Survey and cargo crews need a six-rotor airframe that carries heavy loads and still travels in a small van. We want a bare folding hexacopter frame with battery room above and below the hub. The buyer adds propulsion units, electronics and batteries.

One person must open and fold it in the field without tools, loose parts or unplugged motor leads. Folded arms must stay tucked in. No single slip may release an open arm. The lower pack must be changeable without tools. Batteries are strapped with 20 mm webbing.

| Need | Target or limit |
|---|---|
| Volume | 150 a year |
| Take-off mass | 78 kg, manoeuvring at 2 g |
| Payload, in the lower bay | 40 kg, also at 2 g |
| Landing | level, 2 g, full mass |
| Frame mass | 7.2 kg |
| Motor circle | 1,950 mm, for 914 mm propellers |
| Folded size, without propulsion units | 1,350 × 1,250 × 850 mm high |
| Lower pack | 230 × 180 × 160 mm high |
| Propulsion units | 1.8 kg each; clamp on a plain round end, 40 mm diameter, 100 mm clear, 4 mm cross hole 12 mm from the end |
| Flight controller | M3 on 30.5 or 45 mm squares |
| Environment | outdoors, −20 to 50 °C |
| Works cost | €1,500, with at most €5,000 of tooling |

# The design

## What the rotors and the ground ask

Each rotor lifts 78 × 9.81 / 6 = 128 N in hover and 255 N at 2 g. The motor stands 975 mm from the centre, so the hub's rim, at 224 mm, sees 255 × 0.751 = 192 N m. A level 2 g landing puts 78 × 9.81 × 2 / 4 = 383 N on each of four legs.

## Which way the arms fold

The open frame is 2 m across, so every arm must break.

| Option | Result at the brief's limits |
|---|---|
| Pull-off arms | loose parts and unplugged leads |
| Fold sideways | a 528 mm outer arm crosses the next hinge, 472 mm away |
| Fold up | over 1.1 m tall; thrust tries to open the joint |
| **Fold down and inward** | fits; thrust closes the joint |

The hinge face sits 472 mm from the centre. At 350 mm, the folded tube ends would meet at the hub's axis. Beyond about 538 mm, the latch levers would pass the 1,250 mm width. At 472 mm and 125° of fold, the tube ends hang 175 mm above the ground. The front and rear arms drop between the legs, whose tubes leave 134 mm between them.

## A hub deep enough for 192 N m

One 5 mm plate, 60 mm wide at the arm, would see 192,000 / 250 mm³ = 768 MPa. Two 2.5 mm plates, 54 mm apart, turn the moment into 192 / 0.0565 = 3.4 kN of push and pull. In the 39 mm of plate left beside and between the tenon slots, this gives about 35 MPa. At the ends of the slots it at least doubles, past the 49 MPa where phenolic laminate's margin ends, so both plates are pressed carbon sheet of 450 MPa.

Each 40 × 1.5 mm stub runs through a root clamp and a saddle 71 mm further in. Tenons on the clamp pass the push and pull to the plates. Just outside the clamp, the tube has 255 × 722 / 1,683 mm³ = 109 MPa, against 600 MPa.

## A joint that thrust closes

The fold pin lies 26 mm under the tube's axis. The joint faces touch only from 38 mm above the pin upwards, so a 0.1 mm face error tilts the arm by just 0.15°. At 2 g thrust presses the faces with at most 255 × 510 / 38 = 3.4 kN. The 6 mm shoulder screw, in double shear, sees 61 MPa.

A folded arm hangs past the vertical and wants to swing out. That takes 1.8 × 9.81 × 0.27 = 4.8 N m, plus a little for the tube. Five nested disc springs of 660 N each, less some 550 N that closes the fork's ears, press the bronze flanges with about 2,750 N. At a friction of 0.2 and a 5.8 mm mean radius, two faces give 6.4 N m.

## Keeping it shut on the ground

Thrust needs no latch; landing does. At 2 g a propulsion unit pulls with 1.8 × 19.6 × 510 / 59 = 305 N at the latch, 59 mm above the pin; with the arm's own weight it is about 320 N. A threaded ring would hold that, but six rings take many turns and can work loose. I choose an over-centre lever with a rod in compression, preloaded to about 550 N. It passes dead centre by nearly 4° and rests on the sleeve.

The rod's threads differ in pitch by 0.2 mm, so three quarters of a turn adds the 0.15 mm that sets the preload. A sprung pin then snaps 2 mm into the moving lug. The lever lifts only while its knob is pulled, so a knock alone cannot free an arm.

## Carrying 40 kg under the hub

The pack slides in through a side door held by a captive thumb screw. Four posts and two stays carry the floor. With half the load on each stay, bending between the posts gives 196 × 214 / 8 / 128 mm³ = 41 MPa, or 82 MPa at 2 g. The stays also keep the splayed legs from spreading.

Foam covers the outer ends of the skids. A level 2 g landing, centred on the foam, bends a skid between its legs to 383 N × 163 mm / 912 mm³ = 68 MPa.

## What €1,500 buys at 150 a year

A moulded carbon hub would save joints, but its tools would eat the €5,000. Flat panels with tabs need only a router. Cost also decides the material of most: phenolic laminate is much cheaper than pressed carbon sheet. Carbon goes where laminate would fail, in the hub plates and the floor, and where bending is highest, in bought tubes.

| Pieces | Material | Process and what it asks |
|---|---|---|
| Hub plates, floor | pressed carbon sheet | routed; flat outlines, rounded inside corners |
| Hub strips, deck, upper tray, housing and box walls, door | phenolic laminate | routed; flat outlines, rounded inside corners |
| Arms, legs, skids | carbon tube | bought cut to length, arms and legs cross-drilled; pinched fittings |
| Hinge halves, levers | aluminium 7075-T6 | milled, hard anodised; reach from few sides |
| Clamps, saddles, sockets, tees, stays, caps | aluminium 6061-T6 | milled, anodised |
| Posts, cross pins, leg pins | aluminium 6061-T6 | turned, anodised |
| Door keeper | aluminium 6061-T6 | sawn bar, tapped |
| Latch rods | steel 42CrMo4 | turned, zinc coated |
| Barrels, catch pins | stainless steel 303 | turned |
| Catch springs | stainless steel 304 | coiled |
| Pivot bushes | phosphor bronze | turned |
| Skid sleeves | foam | cut from tube |

Screws, nuts, washers, disc springs, dowels, catch knobs, polymer bushes, door hinges, the thumb screw and skid plugs are bought.

## Leads through a moving joint

A 30 mm way runs through each hinge, with chamfered mouths for the leads to ride over. They pass the 6 mm cross pins and leave the stubs' open ends inside the hub. The lower plate has two cable openings. The deck above takes both controller patterns.

## Building and mending it

1. Sockets and posts go on the lower plate, then the six finished stubs.
2. Side strips and upper plate close the hub. The upper clamp screws are tightened with each stub lifted, so that the tenons bear.
3. Deck, housing and upper tray follow, then the box, stays, legs and skids.
4. Arms come last. Each rod starts 4.2 mm too deep, so that the lever can be fitted, and is then turned back.

One cross screw and two pinch screws free a damaged arm tube. A whole arm comes off at its pivot screw and latch.

## Against the brief

| Target | Verdict |
|---|---|
| 150 a year | to be tested: machine hours are not planned |
| 78 kg at 2 g | **missed** on margin at the hinge sleeves; still to be tested: tubes have 109 MPa, but I estimate 400 MPa at the hole ending each hinge sleeve's slit, and the hub plates' slots see 103 MPa |
| 40 kg payload at 2 g | met: the floor has 86 MPa, or about 200 MPa without the stays' help, against 450 MPa |
| Level landing at 2 g | to be tested: skid tubes have 68 MPa; fittings unproven: the strength of sockets, tees and stay rings must be worked out before release, then drop-tested |
| Frame 7.2 kg | **missed**: estimated 8.1 kg |
| Motor circle, propellers | met: 1,950 mm, 61 mm between tips |
| Folded size | met: 976 × 1,117 × 739 mm |
| Lower pack; room above the hub | met: 257 × 206 × 182 mm clear; tray of 250 × 290 mm |
| Propulsion clamp | met: 40 mm tube, over 420 mm clear beyond the shut lever, hole as asked |
| Controller, webbing | met: both patterns; slots 26 mm or longer |
| Folding without tools, leads connected | met: hinged arms, hand levers; wear of the leads to be tested |
| Folded arms stay tucked | **missed** in the van: 6.4 N m depends on dry friction and holds the arm's 5 N m only up to about 1.3 g; against harder bumps in the van, each folded arm needs a catch, which isn't in the model yet |
| No single slip | met: knob and lever are separate actions |
| Pack change without tools | met: thumb screw |
| −20 to 50 °C, outdoors | to be tested: glued panels, latch preload and fold friction at both ends of the range, and corrosion where aluminium meets carbon |
| €1,500, €5,000 tooling | not costed; served by flat panels, cheap laminate, stock tube and six identical arms, but three panels of carbon sheet add to it |

The floor is carbon sheet because of its edge, where I estimate a local peak of 43 MPa at 1 g. Phenolic laminate would have a margin of only 1.15 there, which ends at 43 × 1.15 = 49 MPa, so 2 g would be too much. Carbon sheet has 450 MPa for the 86 MPa at 2 g. It is stiffer and takes load off the stays. But even alone between the posts it would see 785 × 214 / 8 / 312 mm³ = 67 MPa across a row of slots, and at three times that, about 200 MPa at their ends. The hub plates still need a load test: at 2 g a pair of tenons presses on its slots with up to 3,400 N / 33 mm² = 103 MPa.

The legs of a pair stand only 164 mm apart. If the frame lands on two skid ends, each g puts 383 × 472 / 164 = 1.1 kN into a leg and bends it to about 198 MPa below the stay. At 2 g that is 396 MPa, against 600 MPa. Skids of 1,220 mm would make it 580 MPa and leave almost no margin. At 780 mm over the plugs the foam just fits beside the tees, and the frame tips no sooner lengthways than sideways. The fittings are unproven, so it must still land level.

The model that follows doesn't have thicker hinge sleeves or catches for the folded arms yet. To be done next, all before release:

1. Thicken each hinge sleeve round its slit's end hole. 7075-T6 breaks at about 570 MPa, 1.43 times the peak, and aircraft practice asks 1.5; wall, fatigue and added mass must be worked out.
2. Ask the buyer whether an 8.1 kg frame will do, with 0.9 kg less battery at 78 kg. If not, the frame must shed that and whatever the thicker sleeves and the catches add.
3. Plan the machine hours, and cost the frame and its tooling.
4. Add a catch, worked by hand, that keeps each folded arm tucked in.
5. Work out the strength of sockets, tees and stay rings, then drop-test them.

design.py (build123d, millimetres) builds the pieces and their assembly, and ends with product, the parts list, where each made piece names the folder of its shop programs. Its other words: bodies: what moves as one, the first standing still; joins: how the copies of a body hold; joints: a tree, each at 0 in the pose drawn; after: joints that move first; stops: copies that meet at the end of a range; loops: pins that close a linkage; springs: their two ends; order: each copy with the way it comes from, and how far; show: about six seconds of the product at work; carries: the load of its use; yearly: how many are made in a year; spec: the ratings, loads, sizes and flows of such a product; aside: pushed off its place meanwhile; tools: tool points with their payload; tolerances: datums, sizes and fits that matter, by piece. Part 1 of 2:

FILE: design.py
"""Umbrella-folding hexacopter frame with upper and lower battery trays, without motor mounts."""

from math import acos, asin, atan2, cos, degrees, hypot, pi, radians, sin, sqrt, tan

from build123d import *


# The frame is sold bare: motors, controllers, battery and cables are the buyer's, and it only leaves them their ways and holes.

YEARLY, PAYLOAD_KG, TAKE_OFF_KG = 150, 40, 78
TUBE_GRADE = "roll-wrapped T700 carbon/epoxy, 0/90/+-45 under 3K twill, 80 GPa, 600 MPa"  # bought ground, cut to length and cross-drilled
PLATE_GRADE = "pressed 3K twill carbon/epoxy, 0/90/+-45, 45 GPa, 450 MPa"
LAMINATE, CARBON_SHEET = "phenolic laminate", "carbon fibre"  # the sheet is of PLATE_GRADE
BRONZE, SPRING_WIRE = "phosphor bronze", "stainless steel 304"
AL_6061, AL_7075, ROD_STEEL, STAINLESS = "aluminium 6061-T6", "aluminium 7075-T6", "alloy steel 42CrMo4", "stainless steel 303"

# Threads and fits
PITCH = {2: 0.4, 3: 0.5, 4: 0.7, 5: 0.8}
CLEAR = {2: 2.4, 3: 3.4, 4: 4.5}
THREAD_DEPTH = {3: 8, 4: 9}
TUBE_PLAY = 0.1  # a clamp's bore over its tube, which is ground to size or up to 0.1 under
PIN_PLAY, PRESS_FIT = 0.05, 0.03  # a pin under its reamed hole, and a bush over it
LEAD_IN, POST_EDGE = 0.5, 0.3
SLIT = 1.5
KEEL_W = 14  # the lug that pinch screws draw together
PINCH_SEAT = 6  # from the slit's middle to the screw's head
SEAT_D = 6.5  # spot face of an M3 head

# Tubes
ARM_D, ARM_WALL = 40, 1.5
LEG_D, LEG_WALL = 30, 1.5  # of legs and skids, wall
SLEEVE_D = 43.5  # of every fitting on an arm
FITTING_D = 34  # of every fitting on a leg
CROSS_D, CROSS_L, CROSS_SLOT = 6, 41, (1, 1.2)  # the pins across arms and legs, which keep their screws from crushing them
CROSS_HOLE_D = CROSS_D + 0.1
CROSS_SEAT = 21.2  # from an arm's axis to the seat of that pin's screw
CROSS_FOOT, LEG_PIN_FOOT = (sqrt((d + TUBE_PLAY) ** 2 - (CROSS_D - 2 * POST_EDGE) ** 2) / 2 for d in (ARM_D, LEG_D))  # where a pin meets the far wall
LEG_PIN_BORE, LEG_PIN_L, LEG_SEAT = 3.2, 31.1, 16.3  # LEG_SEAT: from a leg's axis to the seat of the nut

# Landing gear
FOAM_D, FOAM_L = 50, 290
FOAM_BORE = 27  # before it is stretched over the skid
SKID_L, PLUG_HEAD = 772, 4  # the foam just fits beside the tees
PLUG_DEEP, PLUG_WALL, PLUG_RIB, PLUG_GRIP = 13, 2, 1.2, 0.4  # PLUG_GRIP: its ribs over the bore, a side
LEG_X, LEG_Y, SPLAY, LEG_L = 82, 140, 21, 630  # LEG_Y: where a leg's axis meets the hub
SOCKET_L, SOCKET_STOP, SOCKET_BASE = 38, 8, 18  # along the leg, from the hub's underside
SOCKET_HALF_W, SOCKET_FRONT, SOCKET_BACK = 18.5, 18.5, 19.5
SOCKET_SCREWS = [(x, y) for x in (-14.5, 14.5) for y in (-15, 13)]
LEG_PINCH, LEG_KEEL = 21.5, 25.5  # from a leg's or skid's axis to the pinch screw and to the lug's edge
SOCKET_PINCH_Z = -30
SOCKET_PIN_Z, SOCKET_RELIEF_Y = -25, -6  # the cross pin, and the root of the cut that frees the pinched band from the base
LEG_WAY_D = 26  # behind a leg's end
TEE_SHOULDER, TEE_TOP, TEE_STOP, TEE_PINS, TEE_PINCH_X = 19, 52, 17, (32, 46), 9
STAY_T, STAY_W, STAY_RING, STAY_EAR, STAY_EAR_T, STAY_BOLT_X = 8, 12, 21, 25.5, 7, 21
STAY_GAP = 0.3  # the ears close solid when the ring has squeezed the leg by 0.1 to 0.2
LEG_SPAN = TEE_STOP + LEG_L + SOCKET_STOP
SKID_Z = FOAM_D / 2
SKID_Y = LEG_Y + LEG_SPAN * sin(radians(SPLAY))

# Hub
ARMS = [30 + 60 * k for k in range(6)]
HUB_Z = SKID_Z + LEG_SPAN * cos(radians(SPLAY))  # underside
PLATE_T, HUB_H, HUB_R, HUB_FLAT = 2.5, 54, 224, 195.5
ARM_Z = HUB_Z + PLATE_T + HUB_H / 2
HUB_TOP = HUB_Z + 2 * PLATE_T + HUB_H
CLAMP_W, CLAMP_T, CLAMP_FACE, COLLAR_L = 60, 20, 3, 29
FOOT_IN, FOOT_H, FOOT_BLEND, CLAMP_SCREW_Y = 12, 12, 4.5, 24
FOOT_SHIFT = 0.5  # a pinched clamp draws its lower feet towards the slit, and slots let their screws follow
TENON_T, TENON_W, TENON_H, TENON_BLEND, TENON_PLAY = 4, 6, PLATE_T - 0.2, 4.2, 0.15  # they hand the arm's moment to the plates
TENON_OUT = FOOT_IN + TENON_W + sqrt(TENON_BLEND**2 - (TENON_BLEND - TENON_H) ** 2)
COLLAR_BLEND, COLLAR_PINCH_Z, COLLAR_PINCH_X = 5.5, -23.5, (9, 22)
ROOT_CROSS_X = -CLAMP_T / 2
SADDLE_R, SADDLE_T = 143, 10
STUB_START = 129
PANEL_T, TAB_L, TAB_BLEND, TAB_LEAD, SLOT_PLAY = 1.5, 16, 1.2, 0.6, 0.2  # each panel is set in epoxy along its lower edge
STRIP_R, STRIP_L, STRIP_TABS = 191, 150, (-42, 42)
HUB_POST_D, HUB_POST_R = 6, 80
HATCH_R = 62
CABLE_WAYS, CABLE_WAY = [(-50, 0), (50, 0)], (24, 64)
BOARD_HOLES = [(x, y) for x in (-22.5, 22.5) for y in (-37.5, 37.5)]  # for the buyer's power board
WINDOW_R, WINDOW = 150, (34, 56)  # lightening windows of the lower plate

# Upper tray and the controller's housing under it
TRAY_W, TRAY_L, TRAY_T, TRAY_H, TRAY_CORNER, TRAY_POST_D = 250, 290, 2, 40, 6, 5
TRAY_POSTS = [(sx * x, sy * y) for x, y in ((102, 122), (62, 101)) for sx in (-1, 1) for sy in (-1, 1)]
TRAY_Z = HUB_TOP + TRAY_H
BAY_HALF, BAY_LONG, BAY_SHORT, BAY_TABS = 92, 116, 47, (-32, 32)
BAY_CORNER_R = (BAY_HALF + BAY_LONG / 2) / sqrt(2) + 0.3
STRAP_SLOT = (26, 5)  # for 20 mm webbing
BAY_PORT = (50, 18)  # in the back wall, under the tray's eaves, for battery, aerial and USB leads
DECK_R, DECK_CORNER, DECK_PATTERNS = 89, 6, (30.5, 45)  # covers the hatch; the square M3 patterns of flight controllers
DECK_WAYS, DECK_WAY = [(-50, 0), (50, 0)], (16, 36)
TRAY_STRAPS = [(x, y, 90) for x in (-110, 110) for y in (-70, 0, 70)] + [(x, y, 0) for x in (-50, 0, 50) for y in (-126, 126)]

# Lower battery box
BOX_X, BOX_Y, BOX_H, FLOOR_T, FLOOR_LIP = 130, 115, 186, 4, 3.5  # to the walls' outer faces
FLOOR_Z = HUB_Z - BOX_H  # upper face
BOX_POST_D, BOX_POST_Y = 8, 107
BOX_POSTS = [(x, y) for x in (-LEG_X, LEG_X) for y in (-BOX_POST_Y, BOX_POST_Y)]
WALL_TABS, SIDE_TABS = (-114, -45, 45, 114), (-80, 0, 80)
WALL_L, SIDE_L = 2 * (BOX_X - PANEL_T) - 0.4, 2 * BOX_Y
VENT, VENT_PITCH, VENT_COUNT = (30, 8), (54, 18), (5, 9)  # slots of the floor, also for straps
DOOR_LOW, DOOR_HIGH = 0.5, BOX_H - 4.5  # above the floor
DOOR_HINGES_Z = (65, 133)  # above the floor
DOOR_OPEN = 104  # where it meets a folded arm
BUTT_L, BUTT_LEAF, BUTT_T, BUTT_K, BUTT_PIN, BUTT_HOLE_X, BUTT_HOLE_Y = 20, 12.5, 0.8, 4, 2, 9, 6  # pin and holes
KEEPER_L, KEEPER_W, KEEPER_T, KEEPER_Z, KEEPER_SCREWS = 26, 10, 10, 93, (-8, 8)
KEEPER_X, KEEPER_Y = -BOX_X + PANEL_T + KEEPER_W / 2, BOX_Y - PANEL_T - KEEPER_T / 2
RETAINER_HOLE_D, RETAINER_D, RETAINER_H, RETAINER_FLOOR, THUMB_L, THUMB_TRAVEL = 6.7, 8.4, 7, 0.6, 6, 5  # the door's captive screw
STAY_Z = FLOOR_Z - STAY_T / 2  # the middle of its rings
STAY_Y = LEG_Y + (HUB_Z - STAY_Z) * tan(radians(SPLAY))  # a leg's axis at that height
STAY_REBATE, STAY_LAP = BOX_Y + FLOOR_LIP + 0.5, 12  # between its rings a stay steps down and bears the floor

# Arm hinge: x runs outward from the joint face, z up from the tube's axis
HINGE_R, ARM_END_R, MOTOR_R = 472, 1000, 975  # MOTOR_R: where the buyer's motors stand
FOLD, FOLD_STOP = 125, 128
FIXED_L, FIXED_STOP, MOVING_L, MOVING_STOP = 88, 22, 75, 8
FIXED_HEAD, MOVING_HEAD, FLANGE_D, FLANGE_T = 23, 23, 48, 4
HINGE_BLEND, SIDE_BLEND = 11, 6
WAY_D, REGISTER_D, SPIGOT_L, SPIGOT_PLAY = 30, 34, 4, 0.6  # cable way and register
REGISTER_EDGE, SPIGOT_EDGE = 1.5, 1  # chamfers that the leads ride over as the arm folds
WAY_EDGE_D, WAY_EDGE, WAY_EDGE_Z = 18, 3, -5.5  # and a countersink, set low, where they leave the moving half
STOP_Z, FACE_RELIEF = 12, 0.5  # the halves meet only above STOP_Z, far from the pivot
KNUCKLE_R = 7
PIVOT = (-KNUCKLE_R - FACE_RELIEF, -26)
TONGUE_W, FORK_TOP, FORK_BACK, EARS_W, EARS_Z = 20, -12, -20, 38, -30  # the fork is open into the bore, so that its ears spring
SPUR_FACE, SPUR_R, SPUR_BLEND, SPUR_BACK = 3.4, 1.5, 4.2, 16  # the fold's stop, which lands flat under the fork's back wall
SAW_D, SLIT_L, SLIT_ROOT = 50, 42, -19
SAW_Z = SLIT_ROOT - SAW_D / 2
SLIT_END_D, SLIT_END = 6, SLIT_L + 9.5  # a hole ends the slit and takes the saw's run-out away; from the sleeve's open end
KEEL_L, KEEL_Z, PINCH_Z, PINCH_AT = 27, -29.5, -25.5, (7, 20)  # PINCH_AT: from the sleeve's open end
FIXED_CROSS_X, MOVING_CROSS_X = -38, 40
SIGHT_SLOT, SIGHT_AT = (16, 2.5), (-55, 12)
FIXED_FLAT_L, MOVING_FLAT_L, FLAT_W = 60, 44, 12  # the flats along the sleeves
MOUNT_HOLE_D, MOUNT_HOLE_AT = 4, 12  # for the motor mount's rivet, from the arm's end
PIVOT_D, PIVOT_L, BUSH_D, BUSH_L, BUSH_FLANGE, BUSH_T = 6, 40, 8, 8, 14, 1
BUSH_EDGE, BUSH_RECESS_D, BUSH_RECESS = 0.4, 10, 0.2  # a flange rubs only on its rim, dry, against a hard anodised ear
SHIM_T, DISC_D, DISC_T, DISC_FREE = 0.5, 12.5, 0.7, 1
# The nut presses the nested discs with 3300 N, of which 550 spring the ears. The rest gives 6.4 N m of friction;
# a folded arm with a drive of 1.8 kg needs 5, and one that is let go level stops short of the spur.
DISCS, DISC_SET, FORK_PLAY = 5, 0.75 * (DISC_FREE - DISC_T), 0.1
FORK_W = TONGUE_W + 2 * BUSH_T + FORK_PLAY
DISCS_Y = EARS_W / 2 + SHIM_T
PIVOT_HEAD_Y = DISCS_Y + (DISCS - 1) * DISC_T + DISC_FREE - DISC_SET
STUB_L = HINGE_R - FIXED_STOP - STUB_START
ARM_L = ARM_END_R - HINGE_R - MOVING_STOP

# Over-centre latch
LEVER_PIN, LUG_PIN = (-6, 33), (6.5, 33)
FIXED_LUG_W, MOVING_LUG_W, FIXED_LUG_R, MOVING_LUG_R, LUG_FOOT_Z = 14.5, 14, 6, 6.5, 25
LEVER_HEEL, LEVER_TIP, LEVER_TOP, LEVER_T, LEVER_W = -14, 104, 12, 2.5, 24
LEVER_HEAD_W, LEVER_HEAD_END, LEVER_NECK, LEVER_RIB, LEVER_BOSS_R, LEVER_BLEND = 32, 7, 13, 5, 6, 4.2
LEVER_BUSH_D, LEVER_BUSH_L, LEVER_BUSH_FLANGE, LEVER_BUSH_T = 6, 5, 10, 0.5
CHANNEL_W, CHANNEL_END, CHANNEL_CORNER = FIXED_LUG_W + 0.3, 68, 3.2
LEVER_ARM = 77.5
PRELOAD = 0.04  # the rod is set until the play is gone and then 0.15 longer, for some 550 N; it stands here just closed
ROD_SPAN = LEVER_ARM - (LUG_PIN[0] - LEVER_PIN[0]) + PRELOAD  # too long at dead centre, so that it presses the halves together
DOWEL_D, DOWEL_L, BARREL_D, ROD_D, ROD_SLOT, ROD_SLOT_Z = 5, 26, 7, 4, 4.6, 27
BARREL_PLAY = 0.08  # room for the hard coat of its holes and for grease
LUG_BARREL_L = MOVING_LUG_W - 0.4
DOWEL_LOCK_ANGLE, DOWEL_LOCK_L, ROD_LOCK_L = 135, 3, 10  # set screws: from behind the lever's heel, and along its barrel
ROD_TAIL, ROD_THREAD, FINE_THREAD, FINE_PITCH, TOMMY_D = 3, 9, 14, 0.5, 1.5  # two pitches: 0.2 mm of preload a turn
HEEL_WAIST, CATCH_WAIST, BARREL_WAIST = 11, 9.5, 12  # from each boss to the middle of the blend beside it

# Safety catch: a sprung pin in the lever's cheek snaps into the moving lug, and must be pulled before the lever lifts
CATCH, CATCH_BOSS_R = (20, -2.5), 4
CATCH_Y, CATCH_END = CHANNEL_W / 2, LEVER_HEAD_W / 2  # the cheek's inner face and the end of its boss
NOSE_D, NOSE_L, NOSE_EDGE, CATCH_HOLE_D, CATCH_STROKE = 3, 2.4, 0.8, 3.5, 2.5
GUIDE_D, GUIDE_L, STEM_D, CATCH_PLAY, CATCH_WALL = 5.4, 1.8, 3.6, 0.1, 1
KNOB_D, KNOB_H, STEM_RELIEF_D, STEM_RELIEF = 10, 4, 2.3, 1
SPRING_D, SPRING_WIRE_D, SPRING_COILS, SPRING_FREE, SPRING_PLAY = 4.6, 0.4, 3, 7.8, 0.2  # 2 N, and 4.5 N when pulled
STEM_L = CATCH_END - CATCH_Y - GUIDE_L
SPRING_L = STEM_L - CATCH_WALL
RAMP, RAMP_L, RAMP_RUNOUT = 1.5, 9, 0.5  # on the lug's back, where the pin rides up as the lever closes


def turned(point, angle, about=(0, 0)):
    """A point of a sketch, turned anticlockwise."""
    x, y, a = point[0] - about[0], point[1] - about[1], radians(angle)
    return about[0] + x * cos(a) - y * sin(a), about[1] + x * sin(a) + y * cos(a)


def on_lever(point, angle):
    """Where a point of the lever lies in the hinge."""
    x, z = turned(point, angle)
    return LEVER_PIN[0] + x, LEVER_PIN[1] + z


def lever_angle(fold):
    """The lever's rise over the stub, with the arm folded so far."""
    x, z = (a - b for a, b in zip(turned(LUG_PIN, -fold, PIVOT), LEVER_PIN))
    span = hypot(x, z)
    return degrees(atan2(z, x) + acos(min(1, (LEVER_ARM**2 + span**2 - ROD_SPAN**2) / (2 * LEVER_ARM * span))))


def rod_angle(fold):
    top, foot = on_lever((LEVER_ARM, 0), lever_angle(fold)), turned(LUG_PIN, -fold, PIVOT)
    return degrees(atan2(top[1] - foot[1], top[0] - foot[0]))


def on_spur(along, above):
    """A point that lies so far along and above the ears' underside when the arm is at its stop."""
    x, z = PIVOT[0] + FIXED_HEAD, PIVOT[1] - EARS_Z
    dx, dz = turned((along, above), degrees(atan2(z, x) - asin(KNUCKLE_R / hypot(x, z))))
    return turned((dx - FIXED_HEAD, dz + EARS_Z), FOLD_STOP, PIVOT)


LEVER_OPEN = lever_angle(FOLD)
LEVER_HIGHEST = max(lever_angle(fold) for fold in range(FOLD))
LEVER_SHUT = degrees(asin((sqrt(SLEEVE_D**2 - ROD_SLOT**2) / 2 + LEVER_BOSS_R - LEVER_PIN[1]) / LEVER_ARM))  # past centre, on the sleeve
ROD_FOOT, ROD_ANGLE = turned(LUG_PIN, -FOLD, PIVOT), rod_angle(FOLD)
ROD_SHUT = degrees(asin(LEVER_ARM * sin(radians(LEVER_SHUT)) / ROD_SPAN))
LINK_SHUT = (ROD_ANGLE - LEVER_OPEN) - (ROD_SHUT - LEVER_SHUT)  # the rod's turn in the lever, from folded to locked
LINK_STOP = (ROD_ANGLE - LEVER_OPEN) - (rod_angle(FOLD_STOP) - lever_angle(FOLD_STOP))  # and from folded to the stop
STRAIGHT = -FOLD - degrees(1.1 * PRELOAD / (LUG_PIN[1] - PIVOT[1]))  # the arm's angle while the latch passes its dead centre
CATCH_HOLE = on_lever(CATCH, LEVER_SHUT)
LUG_BACK = degrees(atan2(LUG_FOOT_Z - LUG_PIN[1], MOVING_HEAD - LUG_PIN[0]) - asin(MOVING_LUG_R / hypot(LUG_FOOT_Z - LUG_PIN[1], MOVING_HEAD - LUG_PIN[0])))
RAMP_ENDS = [turned((LUG_PIN[0] + along, LUG_PIN[1] + MOVING_LUG_R + RAMP_RUNOUT), LUG_BACK, LUG_PIN) for along in (0, RAMP_L)]
SPUR, SPUR_ROOT = on_spur(0, -SPUR_R), on_spur(SPUR_FACE, SPUR_BLEND)
SPUR_LOW = SPUR[1] - SPUR_R
DOWEL_AT, DOWEL_LOCK_WAY = Vector(LEVER_PIN[0], 0, LEVER_PIN[1]), Vector(cos(radians(DOWEL_LOCK_ANGLE)), 0, sin(radians(DOWEL_LOCK_ANGLE)))

UP = (Align.CENTER, Align.CENTER, Align.MIN)
DOWN = (Align.CENTER, Align.CENTER, Align.MAX)


# Features that many pieces share


def hole(at, along, d, depth):
    """A flat-bottomed hole from a point."""
    with Locations(Plane(at, z_dir=along)):
        Cylinder(d / 2, depth, align=UP, mode=Mode.SUBTRACT)


def cross_hole(x, z, d, length=80):
    """A hole right through, along y."""
    hole((x, -length / 2, z), (0, 1, 0), d, length)


def tapped(at, along, d):
    """A blind thread, drilled three pitches deeper."""
    hole(at, along, d, THREAD_DEPTH[d])
    hole(at, along, d - PITCH[d], THREAD_DEPTH[d] + 3 * PITCH[d])


def mouth(at, along, d, size=LEAD_IN):
    """The chamfer at a bore's mouth."""
    with Locations(Plane(at, z_dir=along)):
        Cone(d / 2 + size, d / 2, size, align=UP, mode=Mode.SUBTRACT)


def seat_bore(at, along, d, depth):
    """A bore with its lead-in."""
    hole(at, along, d, depth)
    mouth(at, along, d)


def cross_seat(x, z, d, width):
    """A bore along y through a piece so wide, with a lead-in at each end."""
    cross_hole(x, z, d)
    for side in (-1, 1):
        mouth((x, side * width / 2, z), (0, -side, 0), d)


def pin_holes(at, near):
    """A cross pin goes in through the near wall, once the tube is home; its screw passes the far wall."""
    hole(at, near, CROSS_HOLE_D, SLEEVE_D)
    hole(at, -Vector(near), CLEAR[3], SLEEVE_D)


def pinch_hole(at, along):
    """For an M3 screw across a slit: head seat, clearance, and thread in the far cheek."""
    at, along = Vector(at), Vector(along)
    hole(at - along * PINCH_SEAT, -along, SEAT_D, 30)
    hole(at, -along, CLEAR[3], PINCH_SEAT)
    hole(at, along, 3, 30)


def tangent_outline(*rounds):
    """A face drawn anticlockwise round (x, y, r) circles: r is negative in a hollow and 0 at a corner."""
    lines = []
    for (x1, y1, r1), (x2, y2, r2) in zip(rounds, rounds[1:] + rounds[:1]):
        way = atan2(y2 - y1, x2 - x1) - asin((r2 - r1) / hypot(x2 - x1, y2 - y1))
        lines.append(((x1 + r1 * sin(way), y1 - r1 * cos(way)), (x2 + r2 * sin(way), y2 - r2 * cos(way)), (cos(way), sin(way))))
    with BuildSketch() as outline:
        with BuildLine():
            for (start, end, way), (after, _, _) in zip(lines, lines[1:] + lines[:1]):
                Line(start, end)
                if hypot(after[0] - end[0], after[1] - end[1]) > 1e-6:
                    TangentArc(end, after, tangent=way)
        make_face()
    return outline.sketch


def lugged_section(d, blend, *lugs):
    """A round section with (width, reach) lugs, above or below it, blended in."""
    with BuildSketch() as section:
        Circle(d / 2)
        for width, reach in lugs:
            with Locations((0, reach / 2)):
                Rectangle(width, abs(reach))
        fillet([v for v in section.vertices() if abs(hypot(v.X, v.Y) - d / 2) < 1e-4 and any(abs(abs(v.X) - w / 2) < 1e-4 for w, _ in lugs)], blend)
    return section.sketch


def along_arm(section, x0, x1, mode=Mode.ADD):
    extrude(Plane.YZ.offset(x0) * section, amount=x1 - x0, dir=(1, 0, 0), mode=mode)


def across_arm(profile, width, mode=Mode.ADD):
    extrude(Plane.XZ * profile, amount=width / 2, both=True, mode=mode)


def slit(x0, x1):
    """Through the underside of a sleeve that lies along x."""
    with Locations(((x0 + x1) / 2, 0, SLIT_ROOT)):
        Box(x1 - x0, SLIT, 20, align=DOWN, mode=Mode.SUBTRACT)


# Hub


def tab_slots(places):
    """Slots for the panels' tabs, at (x, y, angle)."""
    with Locations(*[Location((x, y), angle) for x, y, angle in places]):
        SlotCenterToCenter(TAB_L + 2 * TAB_BLEND, PANEL_T + SLOT_PLAY, mode=Mode.SUBTRACT)


def screw_holes(points, d):
    with Locations(*points):
        Circle(CLEAR[d] / 2, mode=Mode.SUBTRACT)


def tab_row(distance, tabs, angles):
    return [(*turned((distance, t), a), a + 90) for a in angles for t in tabs]


STRIP_ANGLES = [a - 30 for a in ARMS]
STRIP_SLOTS = tab_row(STRIP_R, STRIP_TABS, STRIP_ANGLES)
BAY_SLOTS = tab_row(BAY_HALF, BAY_TABS, (0, 90, 180, 270)) + tab_row(BAY_CORNER_R, (0,), (45, 135, 225, 315))
BOX_SLOTS = tab_row(BOX_Y - PANEL_T / 2, WALL_TABS, (90, 270)) + tab_row(BOX_X - PANEL_T / 2, SIDE_TABS, (0,))
CLAMP_SCREWS = [turned((r, y), a) for a in ARMS for r in (HUB_R - CLAMP_T / 2, SADDLE_R) for y in (-CLAMP_SCREW_Y, CLAMP_SCREW_Y)]
FOOT_SLOTS = [Location(turned((HUB_R - CLAMP_T / 2, side * (CLAMP_SCREW_Y - FOOT_SHIFT / 2)), a), a + 90) for a in ARMS for side in (-1, 1)]
HUB_POSTS = [turned((HUB_POST_R, 0), a) for a in STRIP_ANGLES]
LEGS = [(x, turn) for turn in (0, 180) for x in (-LEG_X, LEG_X)]  # each as a front leg, turned about the hub
LEG_SCREWS = [turned((x + dx, dy - LEG_Y), turn) for x, turn in LEGS for dx, dy in SOCKET_SCREWS]


def hub_plate_sketch():
    with BuildSketch() as plate:
        RegularPolygon(HUB_FLAT, 6, major_radius=False, rotation=ARMS[0])
        with PolarLocations(HUB_R - CLAMP_T, 6, ARMS[0]):
            Rectangle(2 * CLAMP_T, CLAMP_W)
        with PolarLocations(HUB_R + CLAMP_T / 2, 6, ARMS[0]):
            Rectangle(CLAMP_T, CLAMP_W, mode=Mode.SUBTRACT)
        fillet(plate.vertices(), 3.5)
        tab_slots(STRIP_SLOTS)
        with Locations(*[Location(turned((HUB_R - CLAMP_T + TENON_T / 2, side * (FOOT_IN + TENON_OUT) / 2), a), a + 90) for a in ARMS for side in (-1, 1)]):
            SlotCenterToCenter(TENON_OUT - FOOT_IN + SLIT / 2, TENON_T + TENON_PLAY, mode=Mode.SUBTRACT)
        screw_holes(CLAMP_SCREWS, 4)
        screw_holes(HUB_POSTS, 3)
    return plate.sketch


def make_lower_plate():
    with BuildPart() as plate:
        with BuildSketch():
            add(hub_plate_sketch())
            with Locations(*FOOT_SLOTS):
                SlotCenterToCenter(FOOT_SHIFT, CLEAR[4], mode=Mode.SUBTRACT)
            tab_slots(BOX_SLOTS)
            screw_holes(BOX_POSTS, 4)
            screw_holes(LEG_SCREWS + BOARD_HOLES, 3)
            with Locations(*CABLE_WAYS):
                RectangleRounded(*CABLE_WAY, 8, mode=Mode.SUBTRACT)
            with PolarLocations(WINDOW_R + 8, 2):
                RectangleRounded(*WINDOW, 8, mode=Mode.SUBTRACT)
        extrude(amount=PLATE_T)
    return plate.part


def make_upper_plate():
    with BuildPart() as plate:
        with BuildSketch():
            add(hub_plate_sketch())
            tab_slots(BAY_SLOTS)
            screw_holes(TRAY_POSTS, 3)
            with BuildSketch(mode=Mode.SUBTRACT) as hatch:
                RegularPolygon(HATCH_R, 6, major_radius=False, rotation=ARMS[0])
                fillet(hatch.vertices(), 10)
        extrude(amount=PLATE_T)
    return plate.part


def panel_sketch(length, height, tabs, below, above):
    """A wall that stands on y = 0, with tabs that reach so far into the plates below and above."""
    with BuildSketch() as panel:
        Rectangle(length, height, align=(Align.CENTER, Align.MIN))
        with Locations(*[(x, -below) for x in tabs]):
            Rectangle(TAB_L, below + height + above, align=(Align.CENTER, Align.MIN))
        fillet([v for v in panel.vertices() if abs(v.X) < length / 2 - 0.01 and -0.01 < v.Y < height + 0.01], TAB_BLEND)
        corners = panel.vertices().group_by(Axis.Y)
        chamfer(corners[0] + corners[-1], TAB_LEAD)
    return panel.sketch


def make_panel(length, height, tabs, below, above):
    with BuildPart() as panel:
        extrude(panel_sketch(length, height, tabs, below, above), amount=PANEL_T)
    return panel.part


def make_side_strip():
    return make_panel(STRIP_L, HUB_H, STRIP_TABS, PLATE_T, PLATE_T)


def root_section(width=SLEEVE_D):
    """A ring on four feet, which the plates are screwed to; a smaller width gives it two flats."""
    with BuildSketch() as section:
        Circle(SLEEVE_D / 2)
        if width < SLEEVE_D:
            Rectangle(width, HUB_H, mode=Mode.INTERSECT)
        with GridLocations(CLAMP_W / 2 + FOOT_IN, HUB_H - FOOT_H, 2, 2):
            Rectangle(CLAMP_W / 2 - FOOT_IN, FOOT_H)
        fillet([v for v in section.vertices() if abs(hypot(v.X, v.Y) - SLEEVE_D / 2) < 1e-4 and abs(v.Y) > FOOT_H], FOOT_BLEND)
    return section.sketch


def tenon_section():
    """The root section with a tenon on each foot."""
    with BuildSketch() as section:
        with GridLocations(FOOT_IN + TENON_OUT, HUB_H + TENON_H, 2, 2):
            Rectangle(TENON_OUT - FOOT_IN, TENON_H)
        with GridLocations(2 * TENON_OUT, HUB_H + 2 * TENON_BLEND, 2, 2):
            Circle(TENON_BLEND, mode=Mode.SUBTRACT)
        add(root_section(2 * CROSS_SEAT))
    return section.sketch


def collar_section():
    return lugged_section(SLEEVE_D, COLLAR_BLEND, (KEEL_W, -HUB_H / 2))


def foot_threads(x):
    for y in (-CLAMP_SCREW_Y, CLAMP_SCREW_Y):
        for side in (-1, 1):
            hole((x, y, side * HUB_H / 2), (0, 0, -side), 4, FOOT_H + 2)


def make_root_clamp():
    with BuildPart() as clamp:
        along_arm(tenon_section(), -CLAMP_T, TENON_T - CLAMP_T)
        along_arm(root_section(2 * CROSS_SEAT), TENON_T - CLAMP_T, -CLAMP_FACE)
        with Locations((-CLAMP_FACE / 2, 0, 0)):
            Box(CLAMP_FACE, CLAMP_W, HUB_H)
        along_arm(collar_section(), 0, COLLAR_L)
        seat_bore((COLLAR_L, 0, 0), (-1, 0, 0), ARM_D + TUBE_PLAY, COLLAR_L + CLAMP_T)
        slit(-CLAMP_T, COLLAR_L)
        for x in COLLAR_PINCH_X:
            pinch_hole((x, 0, COLLAR_PINCH_Z), (0, -1, 0))
        pin_holes((ROOT_CROSS_X, 0, 0), (0, 1, 0))
        foot_threads(-CLAMP_T / 2)
    return clamp.part


def make_root_saddle():
    with BuildPart() as saddle:
        along_arm(root_section(), -SADDLE_T / 2, SADDLE_T / 2)
        for side in (-1, 1):
            seat_bore((side * SADDLE_T / 2, 0, 0), (-side, 0, 0), ARM_D + TUBE_PLAY, SADDLE_T)
        foot_threads(0)
    return saddle.part


def make_post(d, length, thread):
    with BuildPart() as post:
        Cylinder(d / 2, length, align=UP)
        chamfer(post.edges().filter_by(GeomType.CIRCLE), POST_EDGE)
        tapped((0, 0, 0), (0, 0, 1), thread)
        tapped((0, 0, length), (0, 0, -1), thread)
    return post.part


def make_hub_post():
    return make_post(HUB_POST_D, HUB_H, 3)


# Upper tray


def make_tray_post():
    return make_post(TRAY_POST_D, TRAY_H, 3)


def make_bay_wall():
    return make_panel(BAY_LONG, TRAY_H, BAY_TABS, TRAY_T, TRAY_T)


def make_bay_port_wall():
    with BuildPart() as wall:
        with BuildSketch():
            add(panel_sketch(BAY_LONG, TRAY_H, BAY_TABS, TRAY_T, TRAY_T))
            with Locations((0, TRAY_H / 2)):
                RectangleRounded(*BAY_PORT, TRAY_CORNER, mode=Mode.SUBTRACT)
        extrude(amount=PANEL_T)
    return wall.part


def make_bay_corner():
    return make_panel(BAY_SHORT, TRAY_H, (0,), TRAY_T, TRAY_T)


def make_controller_deck():
    with BuildPart() as deck:
        with BuildSketch() as outline:
            RegularPolygon(DECK_R, 6, rotation=STRIP_ANGLES[0])
            fillet(outline.vertices(), DECK_CORNER)
            screw_holes(HUB_POSTS, 3)
            for pitch in DECK_PATTERNS:
                screw_holes(GridLocations(pitch, pitch, 2, 2).local_locations, 3)
            with Locations(*DECK_WAYS):
                RectangleRounded(*DECK_WAY, DECK_CORNER, mode=Mode.SUBTRACT)
        extrude(amount=PANEL_T)
    return deck.part


def make_upper_tray():
    with BuildPart() as tray:
        with BuildSketch():
            RectangleRounded(TRAY_W, TRAY_L, TRAY_CORNER)
            tab_slots(BAY_SLOTS)
            screw_holes(TRAY_POSTS, 3)
            with Locations(*[Location((x, y), angle) for x, y, angle in TRAY_STRAPS]):
                SlotOverall(*STRAP_SLOT, mode=Mode.SUBTRACT)
        extrude(amount=TRAY_T)
    return tray.part


# Lower battery box


def make_box_post():
    return make_post(BOX_POST_D, BOX_H, 4)


def make_box_wall(holes, thread):
    with BuildPart() as wall:
        with BuildSketch():
            add(panel_sketch(WALL_L, BOX_H, WALL_TABS, FLOOR_T, PLATE_T))
            screw_holes(holes, thread)
        extrude(amount=PANEL_T)
    return wall.part


def hinge_holes(corner, way):
    """For the door's hinges, on a panel whose corner of the box lies at x = corner."""
    return [(corner + way * (BUTT_HOLE_X - BUTT_K / 2), z + dz) for z in DOOR_HINGES_Z for dz in (-BUTT_HOLE_Y, BUTT_HOLE_Y)]


def make_front_wall():
    return make_box_wall(hinge_holes(-BOX_X, 1), 2)


def make_back_wall():
    return make_box_wall([(KEEPER_X, KEEPER_Z + dz) for dz in KEEPER_SCREWS], 3)


def make_side_wall():
    return make_panel(SIDE_L, BOX_H, SIDE_TABS, FLOOR_T, PLATE_T)


def make_door():
    with BuildPart() as door:
        with BuildSketch():
            with Locations((0, (DOOR_LOW + DOOR_HIGH) / 2)):
                RectangleRounded(SIDE_L, DOOR_HIGH - DOOR_LOW, 2)
            screw_holes(hinge_holes(-BOX_Y, 1), 2)
            with Locations((KEEPER_Y, KEEPER_Z)):
                Circle(RETAINER_HOLE_D / 2, mode=Mode.SUBTRACT)
        extrude(amount=PANEL_T)
    return door.part


def make_box_floor():
    with BuildPart() as floor:
        with BuildSketch():
            RectangleRounded(2 * (BOX_X + FLOOR_LIP), 2 * (BOX_Y + FLOOR_LIP), FLOOR_LIP)
            tab_slots(BOX_SLOTS)
            screw_holes(BOX_POSTS, 4)
            with GridLocations(*VENT_PITCH, *VENT_COUNT):
                SlotOverall(*VENT, mode=Mode.SUBTRACT)
        extrude(amount=FLOOR_T)
    return floor.part


def make_door_keeper():
    with BuildPart() as keeper:
        Box(KEEPER_W, KEEPER_T, KEEPER_L)
        hole((-KEEPER_W / 2, 0, 0), (1, 0, 0), 3, KEEPER_W)
        for z in KEEPER_SCREWS:
            cross_hole(0, z, 3)
    return keeper.part


# Arms


def make_tube(d, wall, length, holes=()):
    """Along x from 0, with (x, d) holes right through along y."""
    with BuildPart() as tube:
        with BuildSketch(Plane.YZ):
            Circle(d / 2)
            Circle(d / 2 - wall, mode=Mode.SUBTRACT)
        extrude(amount=length)
        for x, size in holes:
            cross_hole(x, 0, size)
    return tube.part


STUB_HOLES = [(r - STUB_START, CROSS_HOLE_D) for r in (HUB_R + ROOT_CROSS_X, HINGE_R + FIXED_CROSS_X)]
ARM_HOLES = [(MOVING_CROSS_X - MOVING_STOP, CROSS_HOLE_D), (ARM_L - MOUNT_HOLE_AT, MOUNT_HOLE_D)]
LEG_HOLES = [(z - TEE_STOP, CROSS_HOLE_D) for z in (*TEE_PINS, LEG_SPAN + SOCKET_PIN_Z)]


def make_stub_tube():
    return make_tube(ARM_D, ARM_WALL, STUB_L, STUB_HOLES)


def make_arm_tube():
    return make_tube(ARM_D, ARM_WALL, ARM_L, ARM_HOLES)


def make_cross_pin():
    """Tapped at its foot; a screwdriver holds its other end."""
    with BuildPart() as pin:
        Cylinder(CROSS_D / 2, CROSS_L, align=UP)
        chamfer(pin.edges().filter_by(GeomType.CIRCLE), POST_EDGE)
        tapped((0, 0, 0), (0, 0, 1), 3)
        with Locations((0, 0, CROSS_L)):
            Box(CROSS_D, *CROSS_SLOT, align=DOWN, mode=Mode.SUBTRACT)
    return pin.part


def sleeve_section():
    return lugged_section(SLEEVE_D, HINGE_BLEND, (KEEL_W, KEEL_Z))


def fixed_section(d, blend=HINGE_BLEND):
    return lugged_section(d, blend, (FIXED_LUG_W, LEVER_PIN[1] + FIXED_LUG_R), (EARS_W, PIVOT[1] - KNUCKLE_R))


def moving_section(d):
    return lugged_section(d, HINGE_BLEND, (MOVING_LUG_W, LUG_PIN[1] + MOVING_LUG_R), (TONGUE_W, SPUR_LOW))


BELLY_Z = -SLEEVE_D / 2
BELLY_ROUND_Z = BELLY_Z - SIDE_BLEND


def fixed_profile():
    """The fixed half from the side: pinch lug, belly, knuckle, the joint face with its relief, and the lever's lug."""
    keel_end = KEEL_L - FIXED_L
    return tangent_outline(
        (-FIXED_L, KEEL_Z, 0), (keel_end, KEEL_Z, 0), (keel_end + SIDE_BLEND, BELLY_ROUND_Z, -SIDE_BLEND), (-FIXED_HEAD - SIDE_BLEND, BELLY_ROUND_Z, -SIDE_BLEND),
        (-FIXED_HEAD, EARS_Z, 0), (*PIVOT, KNUCKLE_R), (-FACE_RELIEF, STOP_Z, 0), (0, STOP_Z, 0), (*LEVER_PIN, FIXED_LUG_R),
        (-FIXED_HEAD, LUG_FOOT_Z, 0), (-FIXED_L, LUG_FOOT_Z, 0))


def moving_profile():
    """The moving half from the side: tongue with its spur, belly, pinch lug and the rod's lug."""
    keel_start = MOVING_L - KEEL_L
    return tangent_outline(
        (*PIVOT, KNUCKLE_R), (*SPUR_ROOT, -SPUR_BLEND), (*SPUR, SPUR_R), (SPUR_BACK, BELLY_ROUND_Z, -SIDE_BLEND), (keel_start - SIDE_BLEND, BELLY_ROUND_Z, -SIDE_BLEND),
        (keel_start, KEEL_Z, 0), (MOVING_L, KEEL_Z, 0), (MOVING_L, LUG_FOOT_Z, 0), (MOVING_HEAD, LUG_FOOT_Z, 0), (*LUG_PIN, MOVING_LUG_R),
        (0, FLANGE_D / 2, 0), (PIVOT[0], FLANGE_D / 2, 0), (PIVOT[0], PIVOT[1] + KNUCKLE_R + 1, 0), (PIVOT[0], PIVOT[1] + KNUCKLE_R, 0))


def tongue_section():
    with BuildSketch() as tongue:
        with Locations((0, PIVOT[1] + KNUCKLE_R)):
            Rectangle(TONGUE_W, PIVOT[1] + KNUCKLE_R - SPUR_LOW, align=(Align.CENTER, Align.MAX))
    return tongue.sketch


def spigot_section():
    """The upper half of a ring: a whole one could not swing in."""
    with BuildSketch() as spigot:
        Circle((REGISTER_D - SPIGOT_PLAY) / 2)
        Rectangle(REGISTER_D, REGISTER_D, align=(Align.CENTER, Align.MAX), mode=Mode.SUBTRACT)
    return spigot.sketch


def slit_sketch(open_end, inward):
    """The slit of a hinge sleeve, with the run-out of the saw."""
    with BuildSketch() as cut:
        with Locations((open_end + inward * (SLIT_L - SAW_D) / 2, SAW_Z)):
            SlotCenterToCenter(SLIT_L + SAW_D, SAW_D)
    return cut.sketch


def flats(x, length):
    """One on each side of a hinge sleeve."""
    for side in (-1, 1):
        with BuildSketch(Plane.XZ.offset(side * CROSS_SEAT)) as flat:
            with Locations((x, 0)):
                SlotOverall(length, FLAT_W)
        extrude(flat.sketch, amount=side * 2, mode=Mode.SUBTRACT)


def make_fixed_half():
    with BuildPart() as half:
        along_arm(sleeve_section(), -FIXED_L, -FIXED_HEAD)
        along_arm(fixed_section(SLEEVE_D), -FIXED_HEAD, -FLANGE_T)
        along_arm(fixed_section(FLANGE_D, SIDE_BLEND), -FLANGE_T, 0)
        across_arm(fixed_profile(), 2 * FLANGE_D, Mode.INTERSECT)
        seat_bore((-FIXED_L, 0, 0), (1, 0, 0), ARM_D + TUBE_PLAY, FIXED_L - FIXED_STOP)
        hole((0, 0, 0), (-1, 0, 0), REGISTER_D, FIXED_L)
        mouth((0, 0, 0), (-1, 0, 0), REGISTER_D, REGISTER_EDGE)
        with Locations((FORK_BACK, 0, FORK_TOP)):
            Box(-FORK_BACK, FORK_W, FLANGE_D, align=(Align.MIN, Align.CENTER, Align.MAX), mode=Mode.SUBTRACT)
        cross_hole(*PIVOT, PIVOT_D)
        mouth((PIVOT[0], EARS_W / 2, PIVOT[1]), (0, -1, 0), PIVOT_D)  # only where the screw enters: the other ear is the nut's seat
        cross_seat(*LEVER_PIN, DOWEL_D, FIXED_LUG_W)
        hole(DOWEL_AT, DOWEL_LOCK_WAY, 3, 2 * FIXED_LUG_R)
        across_arm(slit_sketch(-FIXED_L, 1), SLIT, Mode.SUBTRACT)
        hole((SLIT_END - FIXED_L, 0, 0), (0, 0, -1), SLIT_END_D, SLEEVE_D)
        for x in PINCH_AT:
            pinch_hole((x - FIXED_L, 0, PINCH_Z), (0, -1, 0))
        flats(FIXED_CROSS_X, FIXED_FLAT_L)
        pin_holes((FIXED_CROSS_X, 0, 0), (0, 1, 0))
        with BuildSketch(Plane.XZ):
            with Locations(SIGHT_AT):
                SlotOverall(*SIGHT_SLOT)
        extrude(amount=SLEEVE_D, both=True, mode=Mode.SUBTRACT)
    return half.part


def make_moving_half():
    with BuildPart() as half:
        along_arm(sleeve_section(), MOVING_HEAD, MOVING_L)
        along_arm(moving_section(SLEEVE_D), FLANGE_T, MOVING_HEAD)
        along_arm(moving_section(FLANGE_D), 0, FLANGE_T)
        along_arm(tongue_section(), PIVOT[0] - KNUCKLE_R, 0)
        along_arm(spigot_section(), -SPIGOT_L, 0)
        across_arm(moving_profile(), 2 * FLANGE_D, Mode.INTERSECT)
        seat_bore((MOVING_L, 0, 0), (-1, 0, 0), ARM_D + TUBE_PLAY, MOVING_L - MOVING_STOP)
        hole((-SPIGOT_L, 0, 0), (1, 0, 0), WAY_D, MOVING_L)
        mouth((-SPIGOT_L, 0, 0), (1, 0, 0), WAY_D, SPIGOT_EDGE)
        mouth((0, 0, WAY_EDGE_Z), (1, 0, 0), WAY_EDGE_D, WAY_EDGE)
        cross_seat(*PIVOT, BUSH_D, TONGUE_W)
        with Locations((MOVING_HEAD / 2, 0, ROD_SLOT_Z)):
            Box(MOVING_HEAD, ROD_SLOT, 20, align=UP, mode=Mode.SUBTRACT)
        cross_seat(*LUG_PIN, BARREL_D, MOVING_LUG_W)
        cross_hole(*CATCH_HOLE, CATCH_HOLE_D)
        with BuildSketch(Plane.XZ.offset(-MOVING_LUG_W / 2)):
            SlotArc(Edge.make_line(*RAMP_ENDS), 2 * (RAMP + RAMP_RUNOUT))
        extrude(amount=RAMP + RAMP_RUNOUT / 2, taper=45, mode=Mode.SUBTRACT)
        across_arm(slit_sketch(MOVING_L, -1), SLIT, Mode.SUBTRACT)
        hole((MOVING_L - SLIT_END, 0, 0), (0, 0, -1), SLIT_END_D, SLEEVE_D)
        for x in PINCH_AT:
            pinch_hole((MOVING_L - x, 0, PINCH_Z), (0, -1, 0))
        flats(MOVING_CROSS_X, MOVING_FLAT_L)
        pin_holes((MOVING_CROSS_X, 0, 0), (0, 1, 0))
    return half.part


def make_pivot_bush():
    """The flange stands on z = 0."""
    with BuildPart() as bush:
        Cylinder((BUSH_D + PRESS_FIT) / 2, BUSH_L - BUSH_T, align=DOWN)
        Cylinder(BUSH_FLANGE / 2, BUSH_T, align=UP)
        ends = bush.edges().filter_by(GeomType.CIRCLE).group_by(Axis.Z)
        chamfer(ends[0] + ends[-1], BUSH_EDGE)
        hole((0, 0, BUSH_T), (0, 0, -1), BUSH_RECESS_D, BUSH_RECESS)
        hole((0, 0, BUSH_T), (0, 0, -1), PIVOT_D + PIN_PLAY, BUSH_L)
    return bush.part


LEVER_UNDER = LEVER_TOP - LEVER_T


def lever_profile():
    """Bosses for the dowel, the catch and the rod's barrel hang under a flat plate."""
    under, rib = LEVER_UNDER - LEVER_BLEND, LEVER_RIB - LEVER_BLEND
    return tangent_outline(
        (LEVER_TIP, LEVER_TOP, 0), (LEVER_HEEL, LEVER_TOP, 0), (LEVER_HEEL, LEVER_UNDER, 0), (-HEEL_WAIST, under, -LEVER_BLEND), (0, 0, LEVER_BOSS_R),
        (CATCH[0] - CATCH_WAIST, rib, -LEVER_BLEND), (*CATCH, CATCH_BOSS_R), (CATCH[0] + CATCH_WAIST, rib, -LEVER_BLEND), (LEVER_ARM - BARREL_WAIST, rib, -LEVER_BLEND),
        (LEVER_ARM, 0, LEVER_BOSS_R), (LEVER_ARM + BARREL_WAIST, under, -LEVER_BLEND), (LEVER_TIP, LEVER_UNDER, 0))


def lever_plan():
    with BuildSketch() as plan:
        with BuildLine():
            edge = Polyline((LEVER_TIP, 0), (LEVER_TIP, LEVER_W / 2), (LEVER_NECK, LEVER_W / 2), (LEVER_HEAD_END, LEVER_HEAD_W / 2), (LEVER_HEEL + 4, LEVER_HEAD_W / 2))
            mirror(edge, Plane.XZ)
            ThreePointArc((LEVER_HEEL + 4, LEVER_HEAD_W / 2), (LEVER_HEEL, 0), (LEVER_HEEL + 4, -LEVER_HEAD_W / 2))
        make_face()
        fillet([v for v in plan.vertices() if abs(v.Y) > 1], LEVER_BLEND)
    return plan.sketch


def channel_sketch():
    with BuildSketch() as channel:
        with Locations((CHANNEL_END, 0)):
            RectangleRounded(CHANNEL_END - 2 * LEVER_HEEL, CHANNEL_W, CHANNEL_CORNER, align=(Align.MAX, Align.CENTER))
    return channel.sketch


# Drilled through the other cheek: for the pin's guide, for the spring and for the stem
CATCH_BORES = [(GUIDE_D + CATCH_PLAY, CATCH_Y + GUIDE_L + CATCH_STROKE), (SPRING_D + SPRING_PLAY, CATCH_END - CATCH_WALL), (STEM_D + CATCH_PLAY, CATCH_END)]


def make_latch_lever():
    with BuildPart() as lever:
        across_arm(lever_profile(), LEVER_W)
        with Locations((0, 0, LEVER_UNDER)):
            Box(2 * LEVER_TIP, LEVER_HEAD_W, LEVER_T, align=UP)
        extrude(Plane.XY.offset(LEVER_TOP) * lever_plan(), amount=30, dir=(0, 0, -1), mode=Mode.INTERSECT)
        chamfer(lever.faces().sort_by(Axis.Z)[-1].edges(), LEAD_IN)
        extrude(Plane.XY.offset(LEVER_UNDER) * channel_sketch(), amount=20, dir=(0, 0, -1), mode=Mode.SUBTRACT)
        with Locations((LEVER_ARM, 0, LEVER_UNDER)):
            Box(30, ROD_SLOT, 20, align=DOWN, mode=Mode.SUBTRACT)
        cross_seat(0, 0, LEVER_BUSH_D, LEVER_W)
        cross_seat(LEVER_ARM, 0, BARREL_D, LEVER_W)
        with BuildSketch(Plane.XZ.offset(-CATCH_END)):
            with Locations(CATCH):
                Circle(CATCH_BOSS_R)
        extrude(amount=CATCH_END - LEVER_W / 2)
        for d, end in CATCH_BORES:
            hole((CATCH[0], -LEVER_W / 2, CATCH[1]), (0, 1, 0), d, LEVER_W / 2 + end)
    return lever.part


def make_catch_pin():
    """Along z from the root of its nose: guide, stem, and the thread of the knob."""
    with BuildPart() as pin:
        Cylinder(NOSE_D / 2, NOSE_L, align=DOWN)
        chamfer(pin.edges().group_by(Axis.Z)[0], NOSE_EDGE)
        Cylinder(GUIDE_D / 2, GUIDE_L, align=UP)
        Cylinder(STEM_D / 2, GUIDE_L + STEM_L, align=UP)
        Cylinder(STEM_RELIEF_D / 2, GUIDE_L + STEM_L + KNOB_H, align=UP)
        with Locations((0, 0, GUIDE_L + STEM_L + KNOB_H)):
            Cylinder(3 / 2, KNOB_H - STEM_RELIEF, align=DOWN)
        chamfer(pin.edges().group_by(Axis.Z)[-1], POST_EDGE)
    return pin.part


def make_catch_spring():
    with BuildPart() as spring:
        Cylinder(SPRING_D / 2, SPRING_L, align=UP)
        hole((0, 0, 0), (0, 0, 1), SPRING_D - 2 * SPRING_WIRE_D, SPRING_L)
    return spring.part


ROD_L = ROD_SPAN + 2 * ROD_TAIL


def make_latch_rod():
    """From the lug's barrel at z = 0 (M4 x 0.5) to the lever's (M4)."""
    with BuildPart() as rod:
        with Locations((0, 0, -ROD_TAIL)):
            Cylinder(ROD_D / 2, ROD_L, align=UP)
        chamfer(rod.edges().filter_by(GeomType.CIRCLE), LEAD_IN)
        cross_hole(0, ROD_SPAN / 2, TOMMY_D)
    return rod.part


def make_barrel(length, set_screw=False):
    """A pin along z, tapped across its middle along x."""
    with BuildPart() as barrel:
        Cylinder((BARREL_D - BARREL_PLAY) / 2, length)
        chamfer(barrel.edges().filter_by(GeomType.CIRCLE), LEAD_IN)
        hole((-BARREL_D, 0, 0), (1, 0, 0), ROD_D, 2 * BARREL_D)
        if set_screw:
            hole((0, 0, 0), (0, 0, 1), 3, length)
    return barrel.part


def make_lever_barrel():
    return make_barrel(LEVER_W, set_screw=True)


def make_lug_barrel():
    return make_barrel(LUG_BARREL_L)


# Landing gear


def make_leg_tube():
    return make_tube(LEG_D, LEG_WALL, LEG_L, LEG_HOLES)


def make_leg_pin():
    """A spacer on a through bolt."""
    with BuildPart() as pin:
        Cylinder(CROSS_D / 2, LEG_PIN_L, align=UP)
        chamfer(pin.edges().filter_by(GeomType.CIRCLE), POST_EDGE)
        hole((0, 0, 0), (0, 0, 1), LEG_PIN_BORE, LEG_PIN_L)
    return pin.part


def leg_pin_holes(z):
    pin_holes((0, 0, z), (1, 0, 0))
    hole((-LEG_SEAT, 0, z), (-1, 0, 0), SEAT_D, 5)


def make_skid_tube():
    return make_tube(LEG_D, LEG_WALL, SKID_L)

def make_foam_sleeve():
    return make_tube(FOAM_D, (FOAM_D - FOAM_BORE) / 2, FOAM_L)


def socket_section():
    return lugged_section(FITTING_D, COLLAR_BLEND, (KEEL_W, -LEG_KEEL))


def socket_base_section():
    with BuildSketch() as base:
        with Locations((0, -SOCKET_FRONT)):
            RectangleRounded(2 * SOCKET_HALF_W, SOCKET_FRONT + SOCKET_BACK, 4, align=(Align.CENTER, Align.MIN))
        Rectangle(KEEL_W, LEG_KEEL, align=(Align.CENTER, Align.MAX))
        fillet([v for v in base.vertices() if abs(v.Y + SOCKET_FRONT) < 1e-4 and abs(v.X) < KEEL_W], COLLAR_BLEND)
    return base.sketch


SOCKET_FACE = Plane.XY.rotated((SPLAY, 0, 0))  # lies against the hub


def make_leg_socket():
    """Along the leg, z up, with the pinch lug outward at -y."""
    with BuildPart() as socket:
        extrude(Plane.XY.offset(-SOCKET_L) * socket_section(), amount=SOCKET_L - SOCKET_BASE, dir=(0, 0, 1))
        extrude(Plane.XY.offset(-SOCKET_BASE) * socket_base_section(), amount=2 * SOCKET_BASE, dir=(0, 0, 1))
        split(bisect_by=SOCKET_FACE, keep=Keep.BOTTOM)
        seat_bore((0, 0, -SOCKET_L), (0, 0, 1), LEG_D + TUBE_PLAY, SOCKET_L - SOCKET_STOP)
        hole((0, 0, -SOCKET_L), (0, 0, 1), LEG_WAY_D, 2 * SOCKET_L)
        with Locations((0, -LEG_KEEL, 0)):
            Box(SLIT, LEG_KEEL - LEG_WAY_D / 2 + 1, 2 * SOCKET_L, align=(Align.CENTER, Align.MIN, Align.CENTER), mode=Mode.SUBTRACT)
        with Locations((0, SOCKET_RELIEF_Y, -SOCKET_BASE)):
            Box(FITTING_D, LEG_KEEL, SLIT, align=(Align.CENTER, Align.MAX, Align.MAX), mode=Mode.SUBTRACT)
        pinch_hole((0, -LEG_PINCH, SOCKET_PINCH_Z), (-1, 0, 0))
        leg_pin_holes(SOCKET_PIN_Z)
        for point in SOCKET_SCREWS:
            tapped(SOCKET_FACE.from_local_coords(point), -SOCKET_FACE.z_dir, 3)
    return socket.part


def tee_section():
    """Round under the skid and square over it, with the pinch lug inward at +y."""
    r, keel = FITTING_D / 2, KEEL_W / 2
    low = keel + COLLAR_BLEND
    return tangent_outline(
        (-r, TEE_SHOULDER, 0), (0, 0, r), (sqrt((r + COLLAR_BLEND + 0.1) ** 2 - low**2), -low, -COLLAR_BLEND), (LEG_KEEL, -keel, 0), (LEG_KEEL, keel, 0),
        (r + COLLAR_BLEND, low, -COLLAR_BLEND), (r, TEE_SHOULDER, 0))


TEE_W, TEE_NECK_D = FITTING_D, FITTING_D - 0.6


def make_skid_tee():
    """The skid runs along x, the leg up z."""
    with BuildPart() as tee:
        along_arm(tee_section(), -TEE_W / 2, TEE_W / 2)
        with Locations((0, 0, TEE_SHOULDER)):
            Cylinder(TEE_NECK_D / 2, TEE_TOP - TEE_SHOULDER, align=UP)
        for side in (-1, 1):
            seat_bore((side * TEE_W / 2, 0, 0), (-side, 0, 0), LEG_D + TUBE_PLAY, TEE_W)
        seat_bore((0, 0, TEE_TOP), (0, 0, -1), LEG_D + TUBE_PLAY, TEE_TOP - TEE_STOP)
        hole((0, 0, 0), (0, 0, 1), LEG_WAY_D, TEE_TOP)
        Box(2 * TEE_W, LEG_KEEL, SLIT, align=(Align.CENTER, Align.MIN, Align.CENTER), mode=Mode.SUBTRACT)
        for x in (-TEE_PINCH_X, TEE_PINCH_X):
            pinch_hole((x, LEG_PINCH, 0), (0, 0, 1))
        for z in TEE_PINS:
            leg_pin_holes(z)
    return tee.part


LEG_WAY = Vector(0, sin(radians(SPLAY)), cos(radians(SPLAY)))  # up a front leg


def stay_sketch(reach=0):
    """Half of the ring round a leg, on the side of +y, with its ears and an arm that reaches so far."""
    with BuildSketch() as stay:
        Circle(STAY_RING)
        Rectangle(2 * STAY_EAR, 2 * STAY_EAR_T + STAY_GAP)
        if reach:
            Rectangle(STAY_W, reach, align=(Align.CENTER, Align.MIN))
        with Locations((0, STAY_GAP / 2)):
            Rectangle(2 * STAY_EAR, 2 * STAY_EAR, align=(Align.CENTER, Align.MAX), mode=Mode.SUBTRACT)
        fillet([v for v in stay.vertices() if abs(hypot(v.X, v.Y) - STAY_RING) < 1e-4 and abs(v.X) > 1], 3.2)
    return stay.sketch


STAY_ENDS = [Rot(0, 0, turn) * Pos(0, -STAY_Y) for turn in (0, 180)]


def stay_plan():
    with BuildSketch() as plan:
        with Locations(*STAY_ENDS):
            add(stay_sketch(STAY_Y))
    return plan.sketch


def make_leg_stay():
    """Runs from a front leg to the back one, under the floor."""
    with BuildPart() as stay:
        extrude(Plane.XY.offset(STAY_T / 2) * stay_plan(), amount=STAY_T + FLOOR_T, dir=(0, 0, -1))
        with Locations((0, 0, STAY_T / 2)):
            Box(2 * STAY_W, 2 * STAY_REBATE, FLOOR_T, align=DOWN, mode=Mode.SUBTRACT)
        for y in (-BOX_POST_Y, BOX_POST_Y):
            hole((0, y, 0), (0, 0, -1), CLEAR[4], STAY_T)
        with Locations(*STAY_ENDS):
            with Locations((0, 0, -STAY_T / 2)):
                Box(2 * STAY_EAR, STAY_Y - STAY_REBATE - STAY_LAP, FLOOR_T, align=(Align.CENTER, Align.MIN, Align.MAX), mode=Mode.SUBTRACT)
            hole(-LEG_WAY * LEG_D, LEG_WAY, LEG_D + TUBE_PLAY, 2 * LEG_D)
            for x in (-STAY_BOLT_X, STAY_BOLT_X):
                cross_hole(x, 0, 3)
    return stay.part


def make_stay_cap():
    """Goes on turned over about x, which leaves its bore in line with the stay's."""
    with BuildPart() as cap:
        extrude(stay_sketch(), amount=STAY_T / 2, both=True)
        hole(-LEG_WAY * LEG_D, LEG_WAY, LEG_D + TUBE_PLAY, 2 * LEG_D)
        for x in (-STAY_BOLT_X, STAY_BOLT_X):
            cross_hole(x, 0, CLEAR[3])
            hole((x, PINCH_SEAT, 0), (0, 1, 0), SEAT_D, STAY_RING)
    return cap.part


# Bought parts

CAP_HEADS = {3: (5.5, 3, 2.5), 4: (7, 4, 3)}  # ISO 4762: diameter, height, key
NUTS = {2: (4, 1.6, 1.6), 3: (5.5, 2.4, 2.4), 5: (8, 4.7, 6.2)}  # across flats, height of the hexagon, height in all


def key_socket(z, across, depth):
    with BuildSketch(Plane.XY.offset(z)) as socket:
        RegularPolygon(across / 2, 6, major_radius=False)
    extrude(socket.sketch, amount=-depth, mode=Mode.SUBTRACT)


def shank(d, length):
    stem = Cylinder(d / 2, length, align=DOWN)
    chamfer(edges().group_by(Axis.Z)[0], 0.6 * PITCH[d])
    return stem


def make_cap_screw(d, length):
    head, height, key = CAP_HEADS[d]
    with BuildPart() as screw:
        Cylinder(head / 2, height, align=UP)
        chamfer(screw.edges().group_by(Axis.Z)[-1], 0.08 * d)
        shank(d, length)
        key_socket(height, key, 0.55 * height)
    return screw.part


def make_round_head_screw(d, length, head, height, key):
    with BuildPart() as screw:
        with BuildSketch(Plane.XZ):
            with BuildLine():
                Polyline((0.22 * head, height), (0, height), (0, 0), (head / 2, 0), (head / 2, 0.2 * height))
                RadiusArc((head / 2, 0.2 * height), (0.22 * head, height), -head / 2)
            make_face()
        revolve(axis=Axis.Z)
        shank(d, length)
        key_socket(height, key, 0.6 * height)
    return screw.part


def make_button_screw(length):
    return make_round_head_screw(3, length, 5.7, 1.65, 2)  # ISO 7380 M3
